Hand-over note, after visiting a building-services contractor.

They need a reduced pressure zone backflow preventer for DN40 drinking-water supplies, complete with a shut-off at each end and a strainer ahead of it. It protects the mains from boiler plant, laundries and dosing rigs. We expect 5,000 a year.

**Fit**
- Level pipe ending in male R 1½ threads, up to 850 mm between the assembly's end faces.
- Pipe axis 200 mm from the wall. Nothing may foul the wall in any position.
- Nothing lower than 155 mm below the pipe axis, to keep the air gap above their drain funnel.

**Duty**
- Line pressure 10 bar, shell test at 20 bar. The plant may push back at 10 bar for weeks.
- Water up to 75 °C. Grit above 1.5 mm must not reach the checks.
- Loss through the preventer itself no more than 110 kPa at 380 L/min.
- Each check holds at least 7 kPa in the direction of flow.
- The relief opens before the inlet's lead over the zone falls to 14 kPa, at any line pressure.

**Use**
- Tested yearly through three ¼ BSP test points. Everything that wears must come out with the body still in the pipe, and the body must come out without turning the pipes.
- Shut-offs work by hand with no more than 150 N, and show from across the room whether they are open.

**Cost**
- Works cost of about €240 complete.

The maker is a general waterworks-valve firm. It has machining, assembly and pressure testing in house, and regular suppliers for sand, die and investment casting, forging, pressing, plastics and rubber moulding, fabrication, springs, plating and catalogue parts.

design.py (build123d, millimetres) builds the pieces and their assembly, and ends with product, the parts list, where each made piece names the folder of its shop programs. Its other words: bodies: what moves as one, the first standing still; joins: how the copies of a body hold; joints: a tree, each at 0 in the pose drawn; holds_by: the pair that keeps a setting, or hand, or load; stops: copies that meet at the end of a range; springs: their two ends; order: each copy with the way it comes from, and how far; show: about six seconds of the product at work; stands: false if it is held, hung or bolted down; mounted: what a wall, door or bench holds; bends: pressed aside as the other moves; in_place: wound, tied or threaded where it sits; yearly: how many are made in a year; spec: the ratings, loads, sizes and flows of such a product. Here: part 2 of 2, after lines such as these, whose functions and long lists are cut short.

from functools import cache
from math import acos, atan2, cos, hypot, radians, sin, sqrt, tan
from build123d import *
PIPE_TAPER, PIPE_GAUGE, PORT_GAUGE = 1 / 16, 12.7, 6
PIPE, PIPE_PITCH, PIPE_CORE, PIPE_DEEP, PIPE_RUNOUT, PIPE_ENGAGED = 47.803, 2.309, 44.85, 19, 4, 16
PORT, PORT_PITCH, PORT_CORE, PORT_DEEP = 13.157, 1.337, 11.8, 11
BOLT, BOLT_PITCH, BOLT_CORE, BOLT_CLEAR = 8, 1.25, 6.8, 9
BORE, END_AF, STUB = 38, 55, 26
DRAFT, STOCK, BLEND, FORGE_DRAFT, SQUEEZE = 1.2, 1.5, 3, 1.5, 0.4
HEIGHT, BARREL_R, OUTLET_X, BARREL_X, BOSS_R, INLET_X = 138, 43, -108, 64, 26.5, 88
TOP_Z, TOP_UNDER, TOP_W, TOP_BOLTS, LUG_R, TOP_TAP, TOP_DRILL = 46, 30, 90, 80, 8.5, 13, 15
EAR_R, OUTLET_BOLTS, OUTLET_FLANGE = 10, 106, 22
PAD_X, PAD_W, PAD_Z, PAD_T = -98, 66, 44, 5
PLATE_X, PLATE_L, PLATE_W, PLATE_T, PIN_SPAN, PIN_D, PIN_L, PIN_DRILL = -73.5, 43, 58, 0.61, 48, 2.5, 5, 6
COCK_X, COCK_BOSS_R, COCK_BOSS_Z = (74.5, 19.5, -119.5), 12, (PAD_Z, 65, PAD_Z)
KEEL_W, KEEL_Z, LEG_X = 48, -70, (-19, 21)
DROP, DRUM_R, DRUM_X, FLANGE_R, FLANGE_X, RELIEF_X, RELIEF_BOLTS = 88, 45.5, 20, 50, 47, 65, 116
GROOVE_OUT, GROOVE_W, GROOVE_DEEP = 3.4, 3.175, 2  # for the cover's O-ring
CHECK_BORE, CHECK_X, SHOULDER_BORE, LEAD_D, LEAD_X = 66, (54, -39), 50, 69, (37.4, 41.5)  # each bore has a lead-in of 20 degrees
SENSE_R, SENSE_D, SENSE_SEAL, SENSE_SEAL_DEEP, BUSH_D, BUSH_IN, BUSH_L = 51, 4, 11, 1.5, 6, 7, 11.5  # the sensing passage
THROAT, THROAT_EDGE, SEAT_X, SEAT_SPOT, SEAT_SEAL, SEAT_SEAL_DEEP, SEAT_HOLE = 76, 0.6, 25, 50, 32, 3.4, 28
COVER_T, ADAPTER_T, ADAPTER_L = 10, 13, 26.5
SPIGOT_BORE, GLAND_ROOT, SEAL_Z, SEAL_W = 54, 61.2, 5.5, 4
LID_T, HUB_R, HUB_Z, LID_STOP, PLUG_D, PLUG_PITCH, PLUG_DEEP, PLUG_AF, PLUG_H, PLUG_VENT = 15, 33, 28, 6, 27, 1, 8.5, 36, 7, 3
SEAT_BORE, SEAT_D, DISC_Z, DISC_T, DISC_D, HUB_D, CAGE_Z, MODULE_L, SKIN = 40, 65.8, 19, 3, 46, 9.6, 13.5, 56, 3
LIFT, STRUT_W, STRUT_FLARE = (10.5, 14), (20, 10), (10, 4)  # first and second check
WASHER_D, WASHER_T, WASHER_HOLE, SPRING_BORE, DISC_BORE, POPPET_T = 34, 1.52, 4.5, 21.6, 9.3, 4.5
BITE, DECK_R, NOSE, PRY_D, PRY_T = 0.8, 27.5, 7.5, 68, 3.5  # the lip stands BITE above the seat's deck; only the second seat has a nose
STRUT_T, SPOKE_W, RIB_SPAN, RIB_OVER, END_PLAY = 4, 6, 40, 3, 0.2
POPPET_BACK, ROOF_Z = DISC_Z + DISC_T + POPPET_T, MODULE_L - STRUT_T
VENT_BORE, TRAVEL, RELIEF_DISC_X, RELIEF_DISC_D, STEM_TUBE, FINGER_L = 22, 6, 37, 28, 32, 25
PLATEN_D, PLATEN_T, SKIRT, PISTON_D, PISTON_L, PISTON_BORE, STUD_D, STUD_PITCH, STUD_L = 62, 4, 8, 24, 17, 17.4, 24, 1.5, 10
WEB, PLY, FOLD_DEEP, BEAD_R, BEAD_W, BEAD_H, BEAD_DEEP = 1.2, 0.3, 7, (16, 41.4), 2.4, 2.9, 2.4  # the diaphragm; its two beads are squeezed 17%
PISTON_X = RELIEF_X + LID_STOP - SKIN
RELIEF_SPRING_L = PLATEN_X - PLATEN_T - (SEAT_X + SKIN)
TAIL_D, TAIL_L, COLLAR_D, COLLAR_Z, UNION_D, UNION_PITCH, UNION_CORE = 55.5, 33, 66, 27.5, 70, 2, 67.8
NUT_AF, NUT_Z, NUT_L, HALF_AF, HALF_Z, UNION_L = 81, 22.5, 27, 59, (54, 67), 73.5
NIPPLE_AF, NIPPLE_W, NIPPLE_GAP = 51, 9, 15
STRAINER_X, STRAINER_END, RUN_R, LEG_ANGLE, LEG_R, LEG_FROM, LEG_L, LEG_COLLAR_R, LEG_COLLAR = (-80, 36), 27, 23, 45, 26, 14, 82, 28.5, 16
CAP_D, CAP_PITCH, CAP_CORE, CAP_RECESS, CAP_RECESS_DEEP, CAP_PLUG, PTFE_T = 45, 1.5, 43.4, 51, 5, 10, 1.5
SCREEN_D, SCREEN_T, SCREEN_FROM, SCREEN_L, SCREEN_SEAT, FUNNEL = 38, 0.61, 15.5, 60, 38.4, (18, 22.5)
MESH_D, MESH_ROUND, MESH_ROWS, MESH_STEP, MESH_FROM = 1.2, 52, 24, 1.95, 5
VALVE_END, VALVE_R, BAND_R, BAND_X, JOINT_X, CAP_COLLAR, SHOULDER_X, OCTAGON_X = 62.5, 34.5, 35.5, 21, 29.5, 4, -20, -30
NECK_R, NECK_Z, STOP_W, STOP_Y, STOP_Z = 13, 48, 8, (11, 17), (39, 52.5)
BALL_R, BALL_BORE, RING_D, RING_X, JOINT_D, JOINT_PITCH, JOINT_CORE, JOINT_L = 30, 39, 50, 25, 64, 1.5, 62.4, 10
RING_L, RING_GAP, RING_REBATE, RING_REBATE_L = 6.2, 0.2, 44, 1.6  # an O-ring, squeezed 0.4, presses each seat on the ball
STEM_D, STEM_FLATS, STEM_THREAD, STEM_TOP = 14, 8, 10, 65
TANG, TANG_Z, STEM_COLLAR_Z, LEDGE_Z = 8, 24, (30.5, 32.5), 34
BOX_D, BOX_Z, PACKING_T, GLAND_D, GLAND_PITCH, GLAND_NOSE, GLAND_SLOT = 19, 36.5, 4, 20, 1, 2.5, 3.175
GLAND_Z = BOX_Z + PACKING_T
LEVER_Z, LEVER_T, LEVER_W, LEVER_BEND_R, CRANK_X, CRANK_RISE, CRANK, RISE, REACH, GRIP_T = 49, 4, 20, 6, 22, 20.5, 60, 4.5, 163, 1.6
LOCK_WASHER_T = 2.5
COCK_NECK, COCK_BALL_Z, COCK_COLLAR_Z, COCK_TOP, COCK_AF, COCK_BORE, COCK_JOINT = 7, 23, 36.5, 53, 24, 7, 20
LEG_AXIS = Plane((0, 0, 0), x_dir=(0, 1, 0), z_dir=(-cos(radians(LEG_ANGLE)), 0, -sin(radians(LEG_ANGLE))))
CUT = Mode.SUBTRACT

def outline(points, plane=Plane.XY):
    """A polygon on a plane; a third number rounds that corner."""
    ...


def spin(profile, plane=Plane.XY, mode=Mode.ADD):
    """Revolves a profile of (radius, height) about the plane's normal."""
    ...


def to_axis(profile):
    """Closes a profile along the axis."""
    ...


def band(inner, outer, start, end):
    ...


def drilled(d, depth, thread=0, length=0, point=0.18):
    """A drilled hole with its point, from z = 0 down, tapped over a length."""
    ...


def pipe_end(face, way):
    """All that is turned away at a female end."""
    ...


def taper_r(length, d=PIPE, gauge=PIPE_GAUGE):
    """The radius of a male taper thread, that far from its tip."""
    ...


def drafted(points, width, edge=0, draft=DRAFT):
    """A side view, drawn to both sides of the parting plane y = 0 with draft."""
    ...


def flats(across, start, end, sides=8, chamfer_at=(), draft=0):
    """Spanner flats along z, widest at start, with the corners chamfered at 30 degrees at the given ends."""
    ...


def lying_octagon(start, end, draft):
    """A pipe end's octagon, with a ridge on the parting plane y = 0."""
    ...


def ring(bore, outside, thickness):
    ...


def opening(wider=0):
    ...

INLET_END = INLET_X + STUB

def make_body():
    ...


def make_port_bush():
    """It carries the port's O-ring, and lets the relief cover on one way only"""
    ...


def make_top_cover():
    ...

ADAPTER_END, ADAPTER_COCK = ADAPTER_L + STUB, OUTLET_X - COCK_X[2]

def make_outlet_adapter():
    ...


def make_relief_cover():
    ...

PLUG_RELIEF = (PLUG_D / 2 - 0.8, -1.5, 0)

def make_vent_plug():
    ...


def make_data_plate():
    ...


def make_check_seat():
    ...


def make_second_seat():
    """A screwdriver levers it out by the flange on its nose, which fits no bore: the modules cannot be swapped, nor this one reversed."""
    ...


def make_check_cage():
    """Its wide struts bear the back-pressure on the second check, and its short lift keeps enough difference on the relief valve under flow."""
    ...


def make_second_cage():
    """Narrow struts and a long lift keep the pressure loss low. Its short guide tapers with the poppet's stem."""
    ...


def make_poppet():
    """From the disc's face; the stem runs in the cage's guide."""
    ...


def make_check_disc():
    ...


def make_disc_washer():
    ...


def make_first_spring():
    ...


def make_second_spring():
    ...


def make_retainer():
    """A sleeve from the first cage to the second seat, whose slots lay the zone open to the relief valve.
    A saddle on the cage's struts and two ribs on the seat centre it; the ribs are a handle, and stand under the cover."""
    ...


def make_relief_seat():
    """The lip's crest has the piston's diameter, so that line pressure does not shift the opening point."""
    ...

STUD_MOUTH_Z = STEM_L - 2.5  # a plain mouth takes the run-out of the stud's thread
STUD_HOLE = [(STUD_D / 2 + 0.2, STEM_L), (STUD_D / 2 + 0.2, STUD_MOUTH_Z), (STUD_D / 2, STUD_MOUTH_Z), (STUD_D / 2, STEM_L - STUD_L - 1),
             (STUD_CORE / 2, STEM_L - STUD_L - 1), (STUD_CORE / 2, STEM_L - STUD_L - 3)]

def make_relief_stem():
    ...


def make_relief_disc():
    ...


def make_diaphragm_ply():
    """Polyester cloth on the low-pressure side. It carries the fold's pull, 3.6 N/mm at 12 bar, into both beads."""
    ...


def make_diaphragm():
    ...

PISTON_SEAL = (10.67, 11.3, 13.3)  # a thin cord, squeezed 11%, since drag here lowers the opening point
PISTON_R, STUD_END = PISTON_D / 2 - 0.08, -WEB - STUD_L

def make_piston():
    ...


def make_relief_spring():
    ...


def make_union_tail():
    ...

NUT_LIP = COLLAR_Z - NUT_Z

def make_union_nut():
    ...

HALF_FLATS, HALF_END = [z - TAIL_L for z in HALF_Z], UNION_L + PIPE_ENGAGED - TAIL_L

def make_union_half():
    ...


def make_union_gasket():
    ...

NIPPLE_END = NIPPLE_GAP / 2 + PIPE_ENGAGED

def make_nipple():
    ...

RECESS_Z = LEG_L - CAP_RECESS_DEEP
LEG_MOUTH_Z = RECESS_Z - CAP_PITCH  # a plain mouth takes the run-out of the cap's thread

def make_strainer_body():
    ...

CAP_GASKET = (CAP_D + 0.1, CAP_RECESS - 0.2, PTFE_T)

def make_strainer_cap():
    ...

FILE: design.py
def make_cap_gasket():
    """Drawn with the cap just touching; tightening squeezes it by a tenth"""
    return ring(*CAP_GASKET)

def make_screen():
    """Perforated sheet, rolled; a plain margin is left at the welded seam."""
    with BuildPart() as screen:
        add(ring(SCREEN_D - 2 * SCREEN_T, SCREEN_D, SCREEN_L))
        with Locations(*[Rot(0, 0, (n + 0.25 + row % 2 / 2) * 360 / MESH_ROUND) * Pos(SCREEN_D / 2, 0, MESH_FROM + row * MESH_STEP)
                         for row in range(MESH_ROWS) for n in range(1, MESH_ROUND - 1)]):
            Cylinder(MESH_D / 2, 3, rotation=(0, 90, 0), mode=CUT)
    return screen.part


# ---------------------------------------------------------------- ball valve

VALVE_BORE = [(JOINT_D / 2, JOINT_X), (JOINT_D / 2, JOINT_X - JOINT_L - 1), (JOINT_CORE / 2, JOINT_X - JOINT_L - 1), (JOINT_CORE / 2, -11), (RING_D / 2, -19),
              (RING_D / 2, -RING_X), (BALL_BORE / 2, -RING_X), (BALL_BORE / 2, -VALVE_END)]
GLAND_L = NECK_Z - GLAND_Z


@cache
def valve_forging():
    with BuildPart() as body:
        spin([(0, OCTAGON_X - 3), (END_AF / 2 - 0.5, OCTAGON_X - 3), (END_AF / 2 - 0.5, SHOULDER_X - 2.5, 2), (VALVE_R, SHOULDER_X, 4), (VALVE_R, BAND_X - 1), (BAND_R, BAND_X),
              (BAND_R, JOINT_X + 5), (0, JOINT_X + 5)], Plane.YZ)
        spin(band(0, NECK_R, 0, 60))
        fillet(body.edges(Select.NEW), BLEND - 1)
        extrude(outline(band(-STOP_W / 2 - 0.5, STOP_W / 2 + 0.5, STOP_Z[0], 60), Plane.XZ), -STOP_Y[1], taper=2)
        add(lying_octagon(-VALVE_END - 5, OCTAGON_X + 1.5, FORGE_DRAFT))
        add(drafted(band(-VALVE_END - 2.5, JOINT_X + 3, -60, STOP_Z[1] + 0.5), 80, draft=3), mode=Mode.INTERSECT)
    return body.part


def make_valve_body():
    with BuildPart() as body:
        add(valve_forging())
        spin(to_axis([(BAND_R + 1, JOINT_X + 5), (BAND_R + 1, JOINT_X), *VALVE_BORE]), Plane.YZ, CUT)
        spin(pipe_end(-VALVE_END, 1), Plane.YZ, CUT)
        with BuildSketch(Plane.XY.offset(NECK_Z)):  # the neck is faced round the lever's stop
            Circle(NECK_R + 5)
            add(outline(band(-STOP_W / 2, STOP_W / 2, STOP_Y[0], 20)), mode=CUT)
        extrude(amount=10, mode=CUT)
        spin(to_axis([(GLAND_D / 2, NECK_Z), (GLAND_D / 2, GLAND_Z), (BOX_D / 2, GLAND_Z), (BOX_D / 2, BOX_Z), (STEM_D / 2, BOX_Z), (STEM_D / 2, LEDGE_Z),
                      (BOX_D / 2, LEDGE_Z), (BOX_D / 2, 0)]), mode=CUT)
    return body.part


CAP_END = VALVE_END - JOINT_X
VALVE_CAP_OUT = [(JOINT_D / 2 - 1, -JOINT_L), (JOINT_D / 2, 1 - JOINT_L), (JOINT_D / 2, 0), (BAND_R - 0.5, 0), (BAND_R - 0.5, CAP_COLLAR)]
VALVE_CAP_IN = [(RING_D / 2, -JOINT_L), (RING_D / 2, RING_X - JOINT_X), (BALL_BORE / 2, RING_X - JOINT_X), (BALL_BORE / 2, CAP_END)]
JOINT_RELIEF = (JOINT_D / 2 - 1.1, -2.5, 0)


def make_valve_cap():
    with BuildPart() as cap:
        add(flats(END_AF + 1, CAP_COLLAR, CAP_END, draft=FORGE_DRAFT))
        spin(to_axis(VALVE_CAP_OUT))
        spin(band(JOINT_RELIEF[0], JOINT_D / 2, *JOINT_RELIEF[1:]), mode=CUT)
        spin(to_axis(VALVE_CAP_IN), mode=CUT)
        spin(pipe_end(CAP_END, -1), mode=CUT)
    return cap.part


BALL_END = 22.5


def make_ball():
    """Its bore lies along z, and its slot toward +x"""
    with BuildPart() as ball:
        Sphere(BALL_R)
        spin(band(BALL_BORE / 2, BALL_R + 1, -BALL_END, BALL_END), mode=Mode.INTERSECT)
        with Locations((TANG_Z - 0.5, 0, 0)):
            Box(BALL_R, 2 * BALL_R, TANG + 0.2, align=(Align.MIN, Align.CENTER, Align.CENTER), mode=CUT)
    return ball.part


def make_ball_seat():
    """From the floor of its pocket, on which it lands when the shut ball bears on it"""
    with BuildPart() as seat:
        spin(band(BALL_BORE / 2, RING_D / 2 - 0.05, RING_GAP, RING_L))
        spin(band(RING_REBATE / 2, RING_D / 2, 0, RING_REBATE_L), mode=CUT)
        with Locations((0, 0, RING_X)):
            Sphere(BALL_R, mode=CUT)
    return seat.part


STEM_R, STEM_COLLAR_R, STEM_STEP = STEM_D / 2 - 0.03, BOX_D / 2 - 0.3, LEVER_Z + LEVER_T - 0.5
STEM_OUT = [(STEM_THREAD / 2 - 1, STEM_TOP), (STEM_THREAD / 2, STEM_TOP - 1), (STEM_THREAD / 2, STEM_STEP), (STEM_R, STEM_STEP), (STEM_R, STEM_COLLAR_Z[1]),
            (STEM_COLLAR_R, STEM_COLLAR_Z[1]), (STEM_COLLAR_R, TANG_Z)]
STEM_RELIEF = (STEM_THREAD / 2 - 1, STEM_STEP, STEM_STEP + 2.5)


def make_valve_stem():
    """Heights are from the ball's centre. It goes in from inside, and its collar lies under the body's ledge: it cannot blow out"""
    with BuildPart() as stem:
        spin(to_axis(STEM_OUT))
        spin(band(STEM_RELIEF[0], STEM_R, *STEM_RELIEF[1:]), mode=CUT)
        for across, low, high in ((TANG, TANG_Z, STEM_COLLAR_Z[0]), (STEM_FLATS, LEVER_Z, STEM_TOP)):
            with Locations((across / 2 + 5, 0, (low + high) / 2), (-across / 2 - 5, 0, (low + high) / 2)):
                Box(10, 20, high - low, mode=CUT)
    return stem.part


THRUST_WASHER, PACKING = (STEM_D + 0.2, BOX_D - 0.2, LEDGE_Z - STEM_COLLAR_Z[1]), (2 * STEM_R, BOX_D, PACKING_T)


def make_thrust_washer():
    return ring(*THRUST_WASHER)


def make_packing():
    """Drawn with the gland just touching; half a turn more squeezes it by a tenth"""
    return ring(*PACKING)


GLAND_OUT = [(BOX_D / 2 - 0.1, 0), (BOX_D / 2 - 0.1, GLAND_NOSE), (GLAND_D / 2, GLAND_NOSE + 0.6), (GLAND_D / 2, GLAND_L)]  # its plain nose leaves thread to take up


def make_gland():
    with BuildPart() as gland:
        spin(to_axis(GLAND_OUT))
        Hole(STEM_D / 2 + 0.1)
        with Locations((0, 0, GLAND_L)):
            Box(GLAND_D + 2, GLAND_SLOT, 3, mode=CUT)
    return gland.part


KNEE = (CRANK_X + CRANK_RISE / tan(radians(CRANK)), LEVER_T / 2 + CRANK_RISE)
ARM = (REACH - GRIP_T - KNEE[0]) / cos(radians(RISE))
ARM_PLANE = Plane((KNEE[0], 0, KNEE[1]), x_dir=(cos(radians(RISE)), 0, sin(radians(RISE))), z_dir=(-sin(radians(RISE)), 0, cos(radians(RISE))))
HUB_X, HUB_EDGE = 16, STOP_Y[0] - 0.4
# The lever's flat end: its two ears meet the stop on the neck at open and at shut
LEVER_HUB = [(HUB_X - 2, LEVER_W / 2, 2), (9, STOP_Y[1] - 0.5, 2), (STOP_W / 2, STOP_Y[1] - 0.5, 1.5), (STOP_W / 2, HUB_EDGE), (-HUB_EDGE, HUB_EDGE, HUB_EDGE), (-HUB_EDGE, -STOP_W / 2),
             (-19, -STOP_W / 2, 1.5), (-19, -10, 3), (-6, -12.5, 5), (8, -12.5, 5), (HUB_X - 2, -LEVER_W / 2, 2)]


def lever_path(start):
    with BuildLine(Plane.XZ) as path:
        tip = ARM_PLANE.from_local_coords((ARM - LEVER_W / 2, 0, 0))
        FilletPolyline(*start, KNEE, (tip.X, tip.Z), radius=LEVER_BEND_R + LEVER_T / 2)
    return path.wire()


def make_lever():
    path = lever_path([(HUB_X, LEVER_T / 2), (CRANK_X, LEVER_T / 2)])
    with BuildPart() as lever:
        extrude(outline([(HUB_X, LEVER_W / 2), *LEVER_HUB, (HUB_X, -LEVER_W / 2)]), LEVER_T)
        with BuildSketch(Plane.YZ.offset(HUB_X)):
            Rectangle(LEVER_W, LEVER_T, align=(Align.CENTER, Align.MIN))
        sweep(path=path)
        with Locations(ARM_PLANE * Pos(ARM - LEVER_W / 2, 0)):
            Cylinder(LEVER_W / 2, LEVER_T)
        with BuildSketch():
            Circle(STEM_D / 2 + 0.05)
            Rectangle(STEM_FLATS + 0.15, 20, mode=Mode.INTERSECT)
        extrude(amount=LEVER_T, mode=CUT)
    return lever.part


def grip_outside():
    w, t, low = LEVER_W / 2 + GRIP_T, LEVER_T / 2 + GRIP_T, 6
    path = lever_path([(CRANK_X + low / tan(radians(CRANK)), LEVER_T / 2 + low)])
    half = [(0, -t - 0.2), (w, 0.1 - t, 2.4), (w, t - 0.1, 2.4), (0, t + 0.2)]
    tip = Plane(path @ 1, x_dir=(0, -1, 0), z_dir=-(path % 1))
    with BuildPart() as grip:
        sweep(outline(half[:-1] + [(-p[0], -p[1], *p[2:]) for p in half[:-1]], Plane(path @ 0, x_dir=(0, 1, 0), z_dir=path % 0)), path)
        revolve(outline(half, tip), Axis(path @ 1, ARM_PLANE.z_dir), 180)
    return grip.part


def make_grip():
    with BuildPart() as grip:
        add(grip_outside())
        add(make_lever(), mode=CUT)
    return grip.part


# ---------------------------------------------------------------- bought parts


def make_cock_body():
    with BuildPart() as body:
        add(flats(22, COCK_NECK, 22, 6), rotation=(0, 0, 30))
        spin(band(0, 12, COCK_NECK, 22), mode=Mode.INTERSECT)
        spin(to_axis([(PORT / 2 - 1, -9), (taper_r(1, PORT, PORT_GAUGE), -8), (PORT / 2, PORT_GAUGE - 9), (PORT / 2, 21), (12.6, 21.5), (13, COCK_COLLAR_Z - 5), (14, COCK_COLLAR_Z - 4), (14, COCK_COLLAR_Z - 1), (13, COCK_COLLAR_Z)]))
        stem = Plane((0, 0, COCK_BALL_Z), z_dir=(0, 1, 0))
        spin(band(0, 6, 0, 16), stem)
        spin(band(0, 3.55, 0, 16), stem, CUT)
        spin(band(0, COCK_JOINT / 2, COCK_COLLAR_Z - 6, COCK_COLLAR_Z), mode=CUT)
        with Locations((0, 0, COCK_BALL_Z)):
            Sphere(6.05, mode=CUT)
        Hole(COCK_BORE / 2)
    return body.part

def make_cock_outlet():
    with BuildPart() as outlet:
        add(flats(COCK_AF, COCK_COLLAR_Z, COCK_TOP, 6, [COCK_TOP]))
        spin(band(0, COCK_JOINT / 2, COCK_COLLAR_Z - 6, COCK_COLLAR_Z))
        spin(drilled(COCK_BORE, 25, PORT, PORT_DEEP), Plane.XY.offset(COCK_TOP), CUT)
    return outlet.part


def make_cock_ball():
    """Shut, with a screwdriver slot in its stem"""
    with BuildPart() as ball:
        Sphere(6)
        spin(band(0, 3.5, 0, 17), Plane((0, 0, 0), z_dir=(0, 1, 0)))
        spin(band(0, COCK_BORE / 2, -8, 8), Plane.YZ, CUT)
        with Locations((0, 17, 0)):
            Box(8, 4, 1.2, mode=CUT)
    return ball.part


def make_tape():
    """Only the turns that show above the boss; the tape goes on into the thread"""
    return ring(PORT, PORT + 0.8, COCK_NECK)


def make_o_ring(bore, cord):
    with BuildPart() as o_ring:
        Torus((bore + cord) / 2, cord / 2)
    return o_ring.part


def make_cover_ring():
    path = opening(GROOVE_OUT).wire()
    with BuildPart() as o_ring:
        with BuildSketch(Plane(path @ 0, z_dir=path % 0)):
            Circle(1.25)
        sweep(path=path)
    return o_ring.part


def make_bolt(length):
    with BuildPart() as bolt:
        add(flats(13, 0, 5.3, 6, [5.3]))
        spin(to_axis([(BOLT / 2 - 0.6, -length), (BOLT / 2, 0.6 - length), (BOLT / 2, 0)]))
    return bolt.part


def make_screw(d, length, head):
    with BuildPart() as screw:
        spin(to_axis([(0.4, -length), (d / 2, 0.8 * d - length), (d / 2, 0), (head / 2, 0), (head / 2, 0.25 * head), (0.33 * head, 0.43 * head)]))
        with Locations((0, 0, 0.43 * head)), PolarLocations(0, 2, 0, 180):
            Box(0.5 * head, 1, 4, mode=CUT)
    return screw.part


def make_lever_nut():
    with BuildPart() as nut:
        add(flats(16, 0, 8.4, 6, [0, 8.4]))
        Hole(STEM_THREAD / 2)
    return nut.part


def make_lock_washer():
    with BuildPart() as washer:
        add(ring(10.2, 16, LOCK_WASHER_T))
        Box(10, 1, 10, align=(Align.MIN, Align.CENTER, Align.CENTER), mode=CUT)
    return washer.part


def make_drive_pin():
    with BuildPart() as pin:
        spin([(0, -PIN_L), (1, -PIN_L), (PIN_D / 2 + 0.02, 0.75 - PIN_L), (PIN_D / 2 + 0.02, 0), (2.2, 0), (2.2, 1.5, 1.4), (0, 1.5)])
    return pin.part


# ---------------------------------------------------------------- places

def along(x, way, z=0):
    """At x on the pipe axis, or z above it, with the piece's z along the pipe and its y up."""
    return Plane((x, 0, HEIGHT + z), x_dir=(0, way, 0), z_dir=(way, 0, 0)).location


def up(z):
    return Pos(0, 0, z)


def relief(x):
    return along(x, 1, -DROP)


MAIN, FLIP = up(HEIGHT), Rot(180, 0, 0)
TAIL_X = (INLET_END - PIPE_ENGAGED, OUTLET_X - ADAPTER_END + PIPE_ENGAGED)
STRAINER_AT = TAIL_X[0] + UNION_L - STRAINER_X[0]
VALVE_X = (STRAINER_AT + STRAINER_X[1] + NIPPLE_GAP + VALVE_END, TAIL_X[1] - UNION_L - VALVE_END)
CHECKS = [along(x, -1) for x in CHECK_X]
UNIONS = [along(TAIL_X[0], 1), along(TAIL_X[1], -1)]
VALVES = [MAIN * Pos(VALVE_X[0], 0), MAIN * Pos(VALVE_X[1], 0) * Rot(0, 0, 180)]
POCKETS = [Rot(0, turn, 0) * up(-RING_X) for turn in (90, -90)]
COCKS = [MAIN * Pos(x, 0, z) for x, z in zip(COCK_X, COCK_BOSS_Z)]
LEG = MAIN * Pos(STRAINER_AT, 0) * LEG_AXIS.location

if __name__ == "__main__":
    def copies(piece, places, *within):
        return [place * inner * piece for place in places for inner in within or [Pos()]]

    assembly = Compound(children=[
        MAIN * make_body(),  # Body
        MAIN * up(TOP_Z) * make_top_cover(),  # Top cover
        MAIN * up(TOP_Z - GROOVE_DEEP / 2) * make_cover_ring(),  # Cover O-ring
        *copies(make_bolt(20), [MAIN * up(TOP_Z + COVER_T)], *GridLocations(TOP_BOLTS, TOP_BOLTS, 2, 2)),  # Cover bolt
        along(OUTLET_X, -1) * make_outlet_adapter(),  # Outlet adapter
        *copies(make_bolt(30), [along(OUTLET_X - ADAPTER_T, -1)], *GridLocations(OUTLET_BOLTS, 0, 2, 1)),  # Flange bolt
        *copies(make_bolt(30), [relief(RELIEF_X + LID_T)], *GridLocations(RELIEF_BOLTS, 0, 2, 1)),  # Flange bolt
        MAIN * Pos(PLATE_X, 0, PAD_Z) * make_data_plate(),  # Data plate
        *copies(make_drive_pin(), [MAIN * Pos(PLATE_X, 0, PAD_Z + PLATE_T)], *GridLocations(0, PIN_SPAN, 1, 2)),  # Drive pin
        *copies(make_cock_body(), COCKS),  # Cock body
        *[place * Rot(0, 0, turn) * make_cock_outlet() for place, turn in zip(COCKS, (30, 0, 0))],  # Cock outlet
        *copies(make_cock_ball(), COCKS, up(COCK_BALL_Z)),  # Cock ball
        *copies(make_tape(), COCKS),  # Thread tape
        CHECKS[0] * make_check_seat(),  # Check seat
        CHECKS[1] * make_second_seat(),  # Second seat
        *copies(make_o_ring(61, 3), CHECKS + [along(OUTLET_X, 1)], up(SEAL_Z + SEAL_W / 2)),  # Bore O-ring
        CHECKS[0] * up(CAGE_Z) * make_check_cage(),  # Check cage
        CHECKS[1] * up(CAGE_Z) * make_second_cage(),  # Second cage
        *copies(make_poppet(), CHECKS, up(DISC_Z)),  # Poppet
        *copies(make_check_disc(), CHECKS, up(DISC_Z)),  # Check disc
        *copies(make_disc_washer(), CHECKS, up(DISC_Z + SQUEEZE) * FLIP),  # Disc washer
        *copies(make_screw(4.2, 13, 8), CHECKS, up(DISC_Z + SQUEEZE - WASHER_T) * FLIP),  # Disc screw
        CHECKS[0] * up(POPPET_BACK) * make_first_spring(),  # First spring
        CHECKS[1] * up(POPPET_BACK) * make_second_spring(),  # Second spring
        CHECKS[0] * up(MODULE_L + END_PLAY) * make_retainer(),  # Retainer
        relief(SEAT_X) * make_relief_seat(),  # Relief seat
        relief(SEAT_X - SEAT_SEAL_DEEP / 2) * make_o_ring(27.5, 2.5),  # Seat O-ring
        relief(SEAT_X + SKIN) * make_relief_spring(),  # Relief spring
        relief(RELIEF_DISC_X) * make_relief_stem(),  # Relief stem
        relief(RELIEF_DISC_X) * make_relief_disc(),  # Relief disc
        relief(RELIEF_DISC_X + SQUEEZE) * FLIP * ring(5.3, 15, 1),  # Relief washer
        relief(RELIEF_DISC_X + SQUEEZE - 1) * FLIP * make_screw(4.8, 13, 9.1),  # Relief screw
        relief(RELIEF_X) * make_diaphragm(),  # Diaphragm
        relief(RELIEF_X) * make_diaphragm_ply(),  # Diaphragm ply
        relief(PISTON_X) * make_piston(),  # Piston
        relief(PISTON_X + sum(PISTON_SEAL[1:]) / 2) * make_o_ring(21, 1.5),  # Piston O-ring
        relief(RELIEF_X - SENSE_SEAL_DEEP / 2) * Pos(0, SENSE_R) * make_o_ring(6, 2),  # Port O-ring
        relief(RELIEF_X - BUSH_IN) * Pos(0, SENSE_R) * make_port_bush(),  # Port bush
        relief(RELIEF_X) * make_relief_cover(),  # Relief cover
        relief(RELIEF_X + HUB_Z) * Rot(0, 0, 30) * make_vent_plug(),  # Vent plug
        *copies(make_union_tail(), UNIONS),  # Union tail
        *[place * up(NUT_Z) * Rot(0, 0, turn) * make_union_nut() for place, turn in zip(UNIONS, (12, 0))],  # Union nut
        *copies(make_union_gasket(), UNIONS, up(TAIL_L - SQUEEZE / 2)),  # Union gasket
        *copies(make_union_half(), UNIONS, up(TAIL_L)),  # Union half
        MAIN * Pos(STRAINER_AT, 0) * make_strainer_body(),  # Strainer body
        LEG * up(SCREEN_FROM) * make_screen(),  # Screen
        LEG * up(RECESS_Z) * make_cap_gasket(),  # Cap gasket
        LEG * up(RECESS_Z + PTFE_T) * make_strainer_cap(),  # Strainer cap
        along(STRAINER_AT + STRAINER_X[1] + NIPPLE_GAP / 2, 1) * make_nipple(),  # Nipple
        *copies(make_valve_body(), VALVES),  # Valve body
        *copies(make_valve_cap(), VALVES, Plane.YZ.offset(JOINT_X).location),  # Valve cap
        *copies(make_ball(), VALVES, Rot(0, -90, 0)),  # Ball
        *copies(make_ball_seat(), VALVES, *POCKETS),  # Ball seat
        *copies(make_o_ring(RING_REBATE, 2), VALVES, *[pocket * up(RING_REBATE_L / 2) for pocket in POCKETS]),  # Ball seat O-ring
        *copies(make_valve_stem(), VALVES),  # Valve stem
        *copies(make_thrust_washer(), VALVES, up(STEM_COLLAR_Z[1])),  # Thrust washer
        *copies(make_packing(), VALVES, up(BOX_Z)),  # Packing
        *copies(make_gland(), VALVES, up(GLAND_Z)),  # Gland
        *copies(make_lever(), VALVES, up(LEVER_Z)),  # Lever
        *copies(make_grip(), VALVES, up(LEVER_Z)),  # Grip
        *copies(make_lock_washer(), VALVES, up(LEVER_Z + LEVER_T)),  # Lock washer
        *copies(make_lever_nut(), VALVES, up(LEVER_Z + LEVER_T + LOCK_WASHER_T)),  # Lever nut
    ])


# ---------------------------------------------------------------- product

def thread(male, d, pitch, start, end, plane=Plane.XY):
    return {"male": male, "d": d, "pitch": pitch, "from": tuple(plane.offset(start).origin), "to": tuple(plane.offset(end).origin)}


def pipe(male, face, way, plane=Plane.XY):
    return thread(male, PIPE, PIPE_PITCH, face, face + way * (PIPE_ENGAGED + 1 if male else PIPE_DEEP), plane)


def made(name, material, finish, *threads, **more):
    return {name: {"folder": name.lower().replace(" ", "_"), "material": material, "finish": finish, **({"threads": threads} if threads else {}), **more}}


def bought(name, sold_as, material, finish, **more):
    return {name: {"bought": sold_as, "material": material, "finish": finish, **more}}


def at(place, z=0):
    return tuple((place * up(z)).position)


def put(names, way, travel):
    return {"put": [n if n[-1].isdigit() or n[0] == "@" else n + "-1" for n in names.split(", ")], "from": way, "travel": travel}


def first(name):
    return {"put": [name]}


BRONZE = "phosphor bronze"
FILLED = "PPS-GF40"
FORGED = BAR = "brass CW724R"
STAINLESS, EPDM = "stainless steel 304", "rubber EPDM"
FORGE_SKIN, PART_SKIN = "#6a5a4b brass", "#8f7645 brass"  # spanner flats keep their dark skin from the forge
COCK = "test cock 1/4 BSP, taper male to female, slotted stem, lead-free, 25 bar"
IN, OUT, UP, DOWN, DOWN_LEG = (1, 0, 0), (-1, 0, 0), (0, 0, 1), (0, 0, -1), tuple(LEG_AXIS.z_dir)
SEATS, CAGES = ("Check seat-1", "Second seat-1"), ("Check cage-1", "Second cage-1")
CHECK_NAMES, VALVE_NAMES, COCK_NAMES = ("first check", "second check"), ("inlet valve", "outlet valve"), ("inlet cock", "zone cock", "outlet cock")
MOUTHS = [at(place * Pos(VALVE_END - 5, 0)) for place in VALVES]
SEALED = [("Valve cap-1", "Valve body-1"), ("Nipple-1", "Valve body-1"), ("Nipple-1", "Strainer body-1"), ("Union half-1", "Strainer body-1"), ("Body-1", "Union tail-1"),
          ("Outlet adapter-1", "Union tail-2"), ("Union half-2", "Valve body-2"), ("Valve cap-2", "Valve body-2")]
RUNNING = {"inlet valve": 0, "outlet valve": 0, "first check": LIFT[0], "second check": LIFT[1], "relief": TRAVEL}


def check_steps(n, spring):
    return [{"group": f"poppet {n}", "steps": [first(f"Poppet-{n}"), put(f"Check disc-{n}", IN, 10), put(f"Disc washer-{n}", IN, 10), put(f"Disc screw-{n}", IN, 20)]},
            {"group": f"module {n}", "steps": [first(SEATS[n - 1]), put(f"Bore O-ring-{n}", OUT, 20), put(f"@poppet {n}", OUT, 15), put(spring, OUT, 30),
                                               {**put(CAGES[n - 1], OUT, 50), "turn": {"at": at(MAIN), "axis": IN, "angle": 45}}]},
            {"put": [f"@module {n}"], "path": [(MODULE_L / 2 - (n - 1) * (NOSE - 1) - CHECK_X[n - 1], 0, 0), (0, 0, 100)]}]


def valve_steps(n, way):
    """The stem goes in from inside. With the stem turned to shut, the ball's slot slides over the tang."""
    back, inward = (-way[0], 0, 0), [(0, 0, BALL_R - STEM_TOP), (50 * way[0], 0, 0)]
    return [{"group": f"cap {n}", "steps": [first(f"Valve cap-{n}"), put(f"Ball seat O-ring-{2 * n}", back, 15), put(f"Ball seat-{2 * n}", back, 15)]},
            {"group": f"stem {n}", "steps": [first(f"Valve stem-{n}"), put(f"Thrust washer-{n}", UP, 40)]},
            {"group": f"lever {n}", "steps": [first(f"Lever-{n}"), put(f"Grip-{n}", way, 150)]},  # the grip is formed on the lever
            {"group": f"valve {n}", "steps": [first(f"Valve body-{n}"), put(f"Ball seat O-ring-{2 * n - 1}", way, 65), put(f"Ball seat-{2 * n - 1}", way, 65),
                                              {"put": [f"@stem {n}"], "path": inward},
                                              {**put(f"Ball-{n}", way, 65), "turn": {"at": at(VALVES[n - 1]), "axis": DOWN, "angle": 90}}, put(f"@cap {n}", way, 25),
                                              put(f"Packing-{n}", UP, 35), put(f"Gland-{n}", UP, 30),
                                              put(f"@lever {n}", UP, 25), put(f"Lock washer-{n}", UP, 20), put(f"Lever nut-{n}", UP, 20)]}]


product = {
    "name": "Reduced pressure zone backflow preventer DN40",
    "yearly": 5000,
    "pieces": {
        **made("Body", BRONZE, "bronze", pipe(True, INLET_END, -1, Plane.YZ)),
        **made("Top cover", BRONZE, "bronze"),
        **made("Outlet adapter", BRONZE, "bronze", pipe(True, ADAPTER_END, -1)),
        **made("Relief cover", BRONZE, "bronze", thread(False, PLUG_D, PLUG_PITCH, HUB_Z, HUB_Z - PLUG_DEEP)),
        **made("Vent plug", BAR, "brass", thread(True, PLUG_D, PLUG_PITCH, 1 - PLUG_DEEP, PLUG_RELIEF[1])),
        **made("Data plate", STAINLESS, "stainless steel"),
        **made("Check seat", FILLED, "black plastic"),
        **made("Second seat", FILLED, "black plastic"),
        **made("Check cage", FILLED, "grey plastic"),
        **made("Second cage", FILLED, "white plastic"),
        **made("Poppet", FILLED, "black plastic"),
        **made("Check disc", "silicone", "red rubber"),
        **made("Disc washer", STAINLESS, "stainless steel"),
        **made("First spring", STAINLESS, "stainless steel"),
        **made("Second spring", STAINLESS, "stainless steel"),
        **made("Retainer", FILLED, "grey plastic"),
        **made("Relief seat", FILLED, "black plastic"),
        **made("Relief stem", FILLED, "black plastic", thread(False, STUD_D, STUD_PITCH, STUD_MOUTH_Z, STUD_HOLE[3][1])),
        **made("Relief disc", "silicone", "red rubber"),
        **made("Diaphragm", "rubber NBR", "black rubber"),
        **made("Diaphragm ply", "fabric", "white fabric"),
        **made("Piston", FILLED, "black plastic", thread(True, STUD_D, STUD_PITCH, STUD_END, -WEB - 2.5)),
        **made("Port bush", BAR, "brass"),
        **made("Relief spring", STAINLESS, "stainless steel"),
        **made("Union tail", FORGED, "brass", pipe(False, 0, 1)),
        **made("Union nut", FORGED, FORGE_SKIN, thread(False, UNION_D, UNION_PITCH, NUT_L, NUT_LIP + 4)),
        **made("Union half", FORGED, PART_SKIN, pipe(True, HALF_END, -1), thread(True, UNION_D, UNION_PITCH, 0, HALF_FLATS[0])),
        **made("Union gasket", EPDM, "black rubber"),
        **made("Nipple", FORGED, PART_SKIN, pipe(True, NIPPLE_END, -1), pipe(True, -NIPPLE_END, 1)),
        **made("Strainer body", BRONZE, "bronze", pipe(False, STRAINER_X[0], 1, Plane.YZ), pipe(False, STRAINER_X[1], -1, Plane.YZ),
               thread(False, CAP_D, CAP_PITCH, LEG_MOUTH_Z, RECESS_Z - CAP_PLUG - 1, LEG_AXIS)),
        **made("Strainer cap", BRONZE, "bronze", thread(True, CAP_D, CAP_PITCH, -CAP_PLUG - PTFE_T, -PTFE_T)),
        **made("Cap gasket", "PTFE", "white plastic"),
        **made("Screen", STAINLESS, "stainless steel"),
        **made("Valve body", FORGED, "nickel", pipe(False, -VALVE_END, 1, Plane.YZ), thread(False, JOINT_D, JOINT_PITCH, JOINT_X, JOINT_X - JOINT_L - 1, Plane.YZ),
               thread(False, GLAND_D, GLAND_PITCH, NECK_Z, GLAND_Z)),

        **made("Valve cap", FORGED, "nickel", pipe(False, CAP_END, -1), thread(True, JOINT_D, JOINT_PITCH, -JOINT_L, JOINT_RELIEF[1])),
        **made("Ball", FORGED, "chrome"),
        **made("Ball seat", "PTFE", "white plastic"),
        **made("Valve stem", BAR, "nickel", thread(True, STEM_THREAD, 1.5, STEM_TOP, STEM_RELIEF[2])),
        **made("Thrust washer", "PTFE", "white plastic"),
        **made("Packing", "PTFE", "white plastic"),
        **made("Gland", BAR, "brass", thread(True, GLAND_D, GLAND_PITCH, GLAND_NOSE, GLAND_L)),
        **made("Lever", "structural steel S355", "zinc steel"),
        **made("Grip", "PVC", "#1570c0 plastic"),
        **bought("Cover bolt", "ISO4017 M8x20", STAINLESS, "stainless steel"),
        **bought("Flange bolt", "ISO4017 M8x30", STAINLESS, "stainless steel"),
        **bought("Disc screw", "TAPPING 4.2x13", STAINLESS, "stainless steel"),
        **bought("Relief screw", "TAPPING 4.8x13", STAINLESS, "stainless steel"),
        **bought("Relief washer", "large washer ISO7093 M5, 15 x 1, stainless A2", STAINLESS, "stainless steel"),
        **bought("Lever nut", "ISO4032 M10", STAINLESS, "stainless steel"),
        **bought("Lock washer", "spring lock washer M10, DIN 7980, square section, stainless A2", STAINLESS, "stainless steel"),
        **bought("Drive pin", "grooved pin 2.5 x 5, round head, stainless, ISO 8746", STAINLESS, "stainless steel"),
        **bought("Cover O-ring", "O-ring 90 x 2.5, EPDM", EPDM, "black rubber"),
        **bought("Bore O-ring", "ORING 61x3", EPDM, "black rubber"),
        **bought("Seat O-ring", "ORING 27.5x2.5", EPDM, "black rubber"),
        **bought("Piston O-ring", "O-ring 21 x 1.5, EPDM, PTFE-coated", EPDM, "black rubber"),
        **bought("Port O-ring", "ORING 6x2", EPDM, "black rubber"),
        **bought("Ball seat O-ring", "ORING 44x2", EPDM, "black rubber"),
        **bought("Cock body", COCK, "bronze", "bronze", threads=[thread(True, PORT, PORT_PITCH, -9, COCK_NECK), thread(False, COCK_JOINT, 1, COCK_COLLAR_Z, COCK_COLLAR_Z - 6)]),
        **bought("Cock outlet", COCK, "brass", "brass", threads=[thread(False, PORT, PORT_PITCH, COCK_TOP, COCK_TOP - PORT_DEEP), thread(True, COCK_JOINT, 1, COCK_COLLAR_Z - 6, COCK_COLLAR_Z)]),
        **bought("Cock ball", COCK, "brass", "chrome"),
        **bought("Thread tape", "PTFE thread tape 12 mm", "PTFE", "white plastic"),
    },
    "bodies": {
        "frame": ["Body-1"],
        **{name: [f"{piece}-{n}" for piece in ("Poppet", "Check disc", "Disc washer", "Disc screw")] for n, name in enumerate(CHECK_NAMES, 1)},
        "relief": [f"{piece}-1" for piece in ("Relief stem", "Relief disc", "Relief washer", "Relief screw", "Piston", "Piston O-ring")],
        **{name: [f"{piece}-{n}" for piece in ("Valve stem", "Ball", "Lever", "Grip", "Lock washer", "Lever nut")] for n, name in enumerate(VALVE_NAMES, 1)},
        **{name: [f"Cock ball-{n}"] for n, name in enumerate(COCK_NAMES, 1)},
    },
    "joins": [
        *[[cage, seat, "snap"] for cage, seat in zip(CAGES, SEATS)],  # the bayonet clicks home between its teeth
        *[[f"Grip-{n}", f"Lever-{n}", "overmould"] for n in (1, 2)],
        *[[f"Drive pin-{n}", "Body-1", "press"] for n in (1, 2)],
        ["Diaphragm-1", "Diaphragm ply-1", "overmould"],
        ["Port bush-1", "Body-1", "press"],
        ["Relief seat-1", "Body-1", "press"],  # pushed in on its O-ring; the relief spring and the zone's pressure keep it home
        *[[male, female, "glue"] for male, female in SEALED],  # the taper threads are drawn up tight with anaerobic sealant
    ],
    "joints": [
        *[{"name": name, "type": "hinge", "on": "frame", "moves": name, "at": at(place), "axis": DOWN, "range": [0, 90], "holds_by": [f"Packing-{n}", f"Valve stem-{n}"]}
          for n, (name, place) in enumerate(zip(VALVE_NAMES, VALVES), 1)],
        *[{"name": name, "type": "slide", "on": "frame", "moves": name, "at": at(place, POPPET_BACK + lift), "axis": OUT, "range": [0, lift]} for name, place, lift in zip(CHECK_NAMES, CHECKS, LIFT)],
        {"name": "relief", "type": "slide", "on": "frame", "moves": "relief", "at": at(relief(PISTON_X)), "axis": OUT, "range": [0, TRAVEL]},
        *[{"name": name, "type": "hinge", "on": "frame", "moves": name, "at": at(place, COCK_BALL_Z), "axis": (0, 1, 0), "range": [0, 90], "holds_by": [f"Cock ball-{n}", f"Cock body-{n}"]}
          for n, (name, place) in enumerate(zip(COCK_NAMES, COCKS), 1)],
    ],
    "stops": [
        *[{"joint": name, "at": end, "between": [f"Lever-{n}", f"Valve body-{n}"]} for n, name in enumerate(VALVE_NAMES, 1) for end in (0, 90)],
        *[{"joint": name, "at": 0, "between": [f"Check disc-{n}", SEATS[n - 1]]} for n, name in enumerate(CHECK_NAMES, 1)],
        *[{"joint": name, "at": LIFT[n - 1], "between": [f"Poppet-{n}", CAGES[n - 1]]} for n, name in enumerate(CHECK_NAMES, 1)],
        {"joint": "relief", "at": 0, "between": ["Piston-1", "Relief cover-1"]},
        {"joint": "relief", "at": TRAVEL, "between": ["Relief disc-1", "Relief seat-1"]},
    ],
    "bends": [[web, part] for web in ("Diaphragm-1", "Diaphragm ply-1") for part in ("Piston-1", "Relief stem-1")],
    "springs": [
        *[{"copy": copy, "from": [name, at(place, POPPET_BACK)], "to": ["frame", at(place, ROOF_Z)]}
          for copy, name, place in zip(("First spring-1", "Second spring-1"), CHECK_NAMES, CHECKS)],
        {"copy": "Relief spring-1", "from": ["frame", at(relief(SEAT_X + SKIN))], "to": ["relief", at(relief(SEAT_X + SKIN), RELIEF_SPRING_L)]},
    ],
    "order": [
        first("Body-1"),
        {"group": "adapter", "steps": [first("Outlet adapter-1"), put("Bore O-ring-3", IN, 20)]},
        put("@adapter", OUT, 30), put("Flange bolt-1, Flange bolt-2", OUT, 35),
        *check_steps(2, "Second spring"), *check_steps(1, "First spring"), put("Retainer", UP, 100),
        put("Cover O-ring", UP, 10), put("Top cover", UP, 20), put("Cover bolt-1, Cover bolt-2, Cover bolt-3, Cover bolt-4", UP, 30),
        {"group": "seat", "steps": [first("Relief seat-1"), put("Seat O-ring", OUT, 15)]},
        {"group": "diaphragm", "steps": [first("Diaphragm ply-1"), put("Diaphragm", IN, 15)]},  # the rubber is moulded on the ply
        {"group": "stem", "steps": [first("Relief stem-1"), put("Relief disc", OUT, 10), put("Relief washer", OUT, 10), put("Relief screw", OUT, 20),
                                    put("@diaphragm", IN, 20), put("Piston", IN, 20), put("Piston O-ring", IN, 15)]},
        {"group": "cover", "steps": [first("Relief cover-1"), put("@stem", OUT, 30)]},  # the rim's bead is pressed into its groove in plain sight
        put("@seat", IN, 110), put("Relief spring", IN, 100), put("Port bush", IN, 60), put("Port O-ring", IN, 60), put("@cover", IN, 100),
        put("Flange bolt-3, Flange bolt-4", IN, 40), put("Vent plug", IN, 30),
        put("Data plate", UP, 30), put("Drive pin-1, Drive pin-2", UP, 30),
        *[step for n in (1, 2, 3) for step in (put(f"Cock body-{n}, Cock outlet-{n}, Cock ball-{n}", UP, 50), {"put": [f"Thread tape-{n}"], "in_place": "wound"})],  # the tape is wound on first
        *[step for n, way in ((1, IN), (2, OUT)) for step in (
            {"group": f"tail {n}", "steps": [first(f"Union tail-{n}"), put(f"Union nut-{n}", (-way[0], 0, 0), 60)]}, put(f"@tail {n}", way, 30),
            put(f"Union gasket-{n}", way, 30), put(f"Union half-{n}", way, 30))],
        {"group": "strainer", "steps": [first("Strainer body-1"), put("Screen", DOWN_LEG, 80), put("Cap gasket", DOWN_LEG, 20), put("Strainer cap", DOWN_LEG, 30)]},
        put("@strainer", IN, 30), put("Nipple", IN, 30),
        *valve_steps(1, IN), put("@valve 1", IN, 30), *valve_steps(2, OUT), put("@valve 2", OUT, 30),
    ],
    "show": [
        {"move": {"inlet valve": 90, "outlet valve": 90}, "seconds": 1.2}, {"move": {"inlet valve": 0}, "seconds": 1.2}, {"move": {"relief": TRAVEL}, "seconds": 0.5},
        {"move": {"outlet valve": 0, "first check": LIFT[0], "second check": LIFT[1]}, "seconds": 1.5},
        {"move": {"inlet valve": 90, "first check": 0, "second check": 0}, "seconds": 1.2}, {"move": {"relief": 0}, "seconds": 0.5},
    ],
    "spec": {
        "size": [None, None, 256],
        "mates": [["Valve cap-1", "G1 1/2"], ["Valve cap-2", "G1 1/2"]],
        "loads": [*[{"in": f"{piece}-1", "bar": 12} for piece in ("Body", "Strainer body", "Valve body")], *[{"joint": name, "newtons": 150} for name in VALVE_NAMES],
                  {"on": "Poppet-2", "newtons": 1660, "way": IN}, {"on": "Retainer-1", "newtons": 4105, "way": IN}],  # 12 bar of back-pressure, on the lip and on the whole bore
        "work": [{"drive": "inlet valve", "by": "hand", "out": "inlet valve", "travel": 90}],
        "flows": [
            {"of": "water", "bar": 12, "in": MOUTHS[0], "out": MOUTHS[1], "open": RUNNING, "shut": {**RUNNING, "inlet valve": 90}},
            {"of": "water", "bar": 12, "in": MOUTHS[1], "out": MOUTHS[0], "open": RUNNING, "shut": {**RUNNING, "first check": 0, "second check": 0}},
            {"of": "water", "bar": 12, "in": at(MAIN, KEEL_Z + 15), "out": (sum(LEG_X) / 2, 0, 5), "open": {"relief": 0}, "shut": {"relief": TRAVEL}},
        ],
    },
    "stands": False,
    "mounted": ["Valve cap-1", "Valve cap-2"],
}
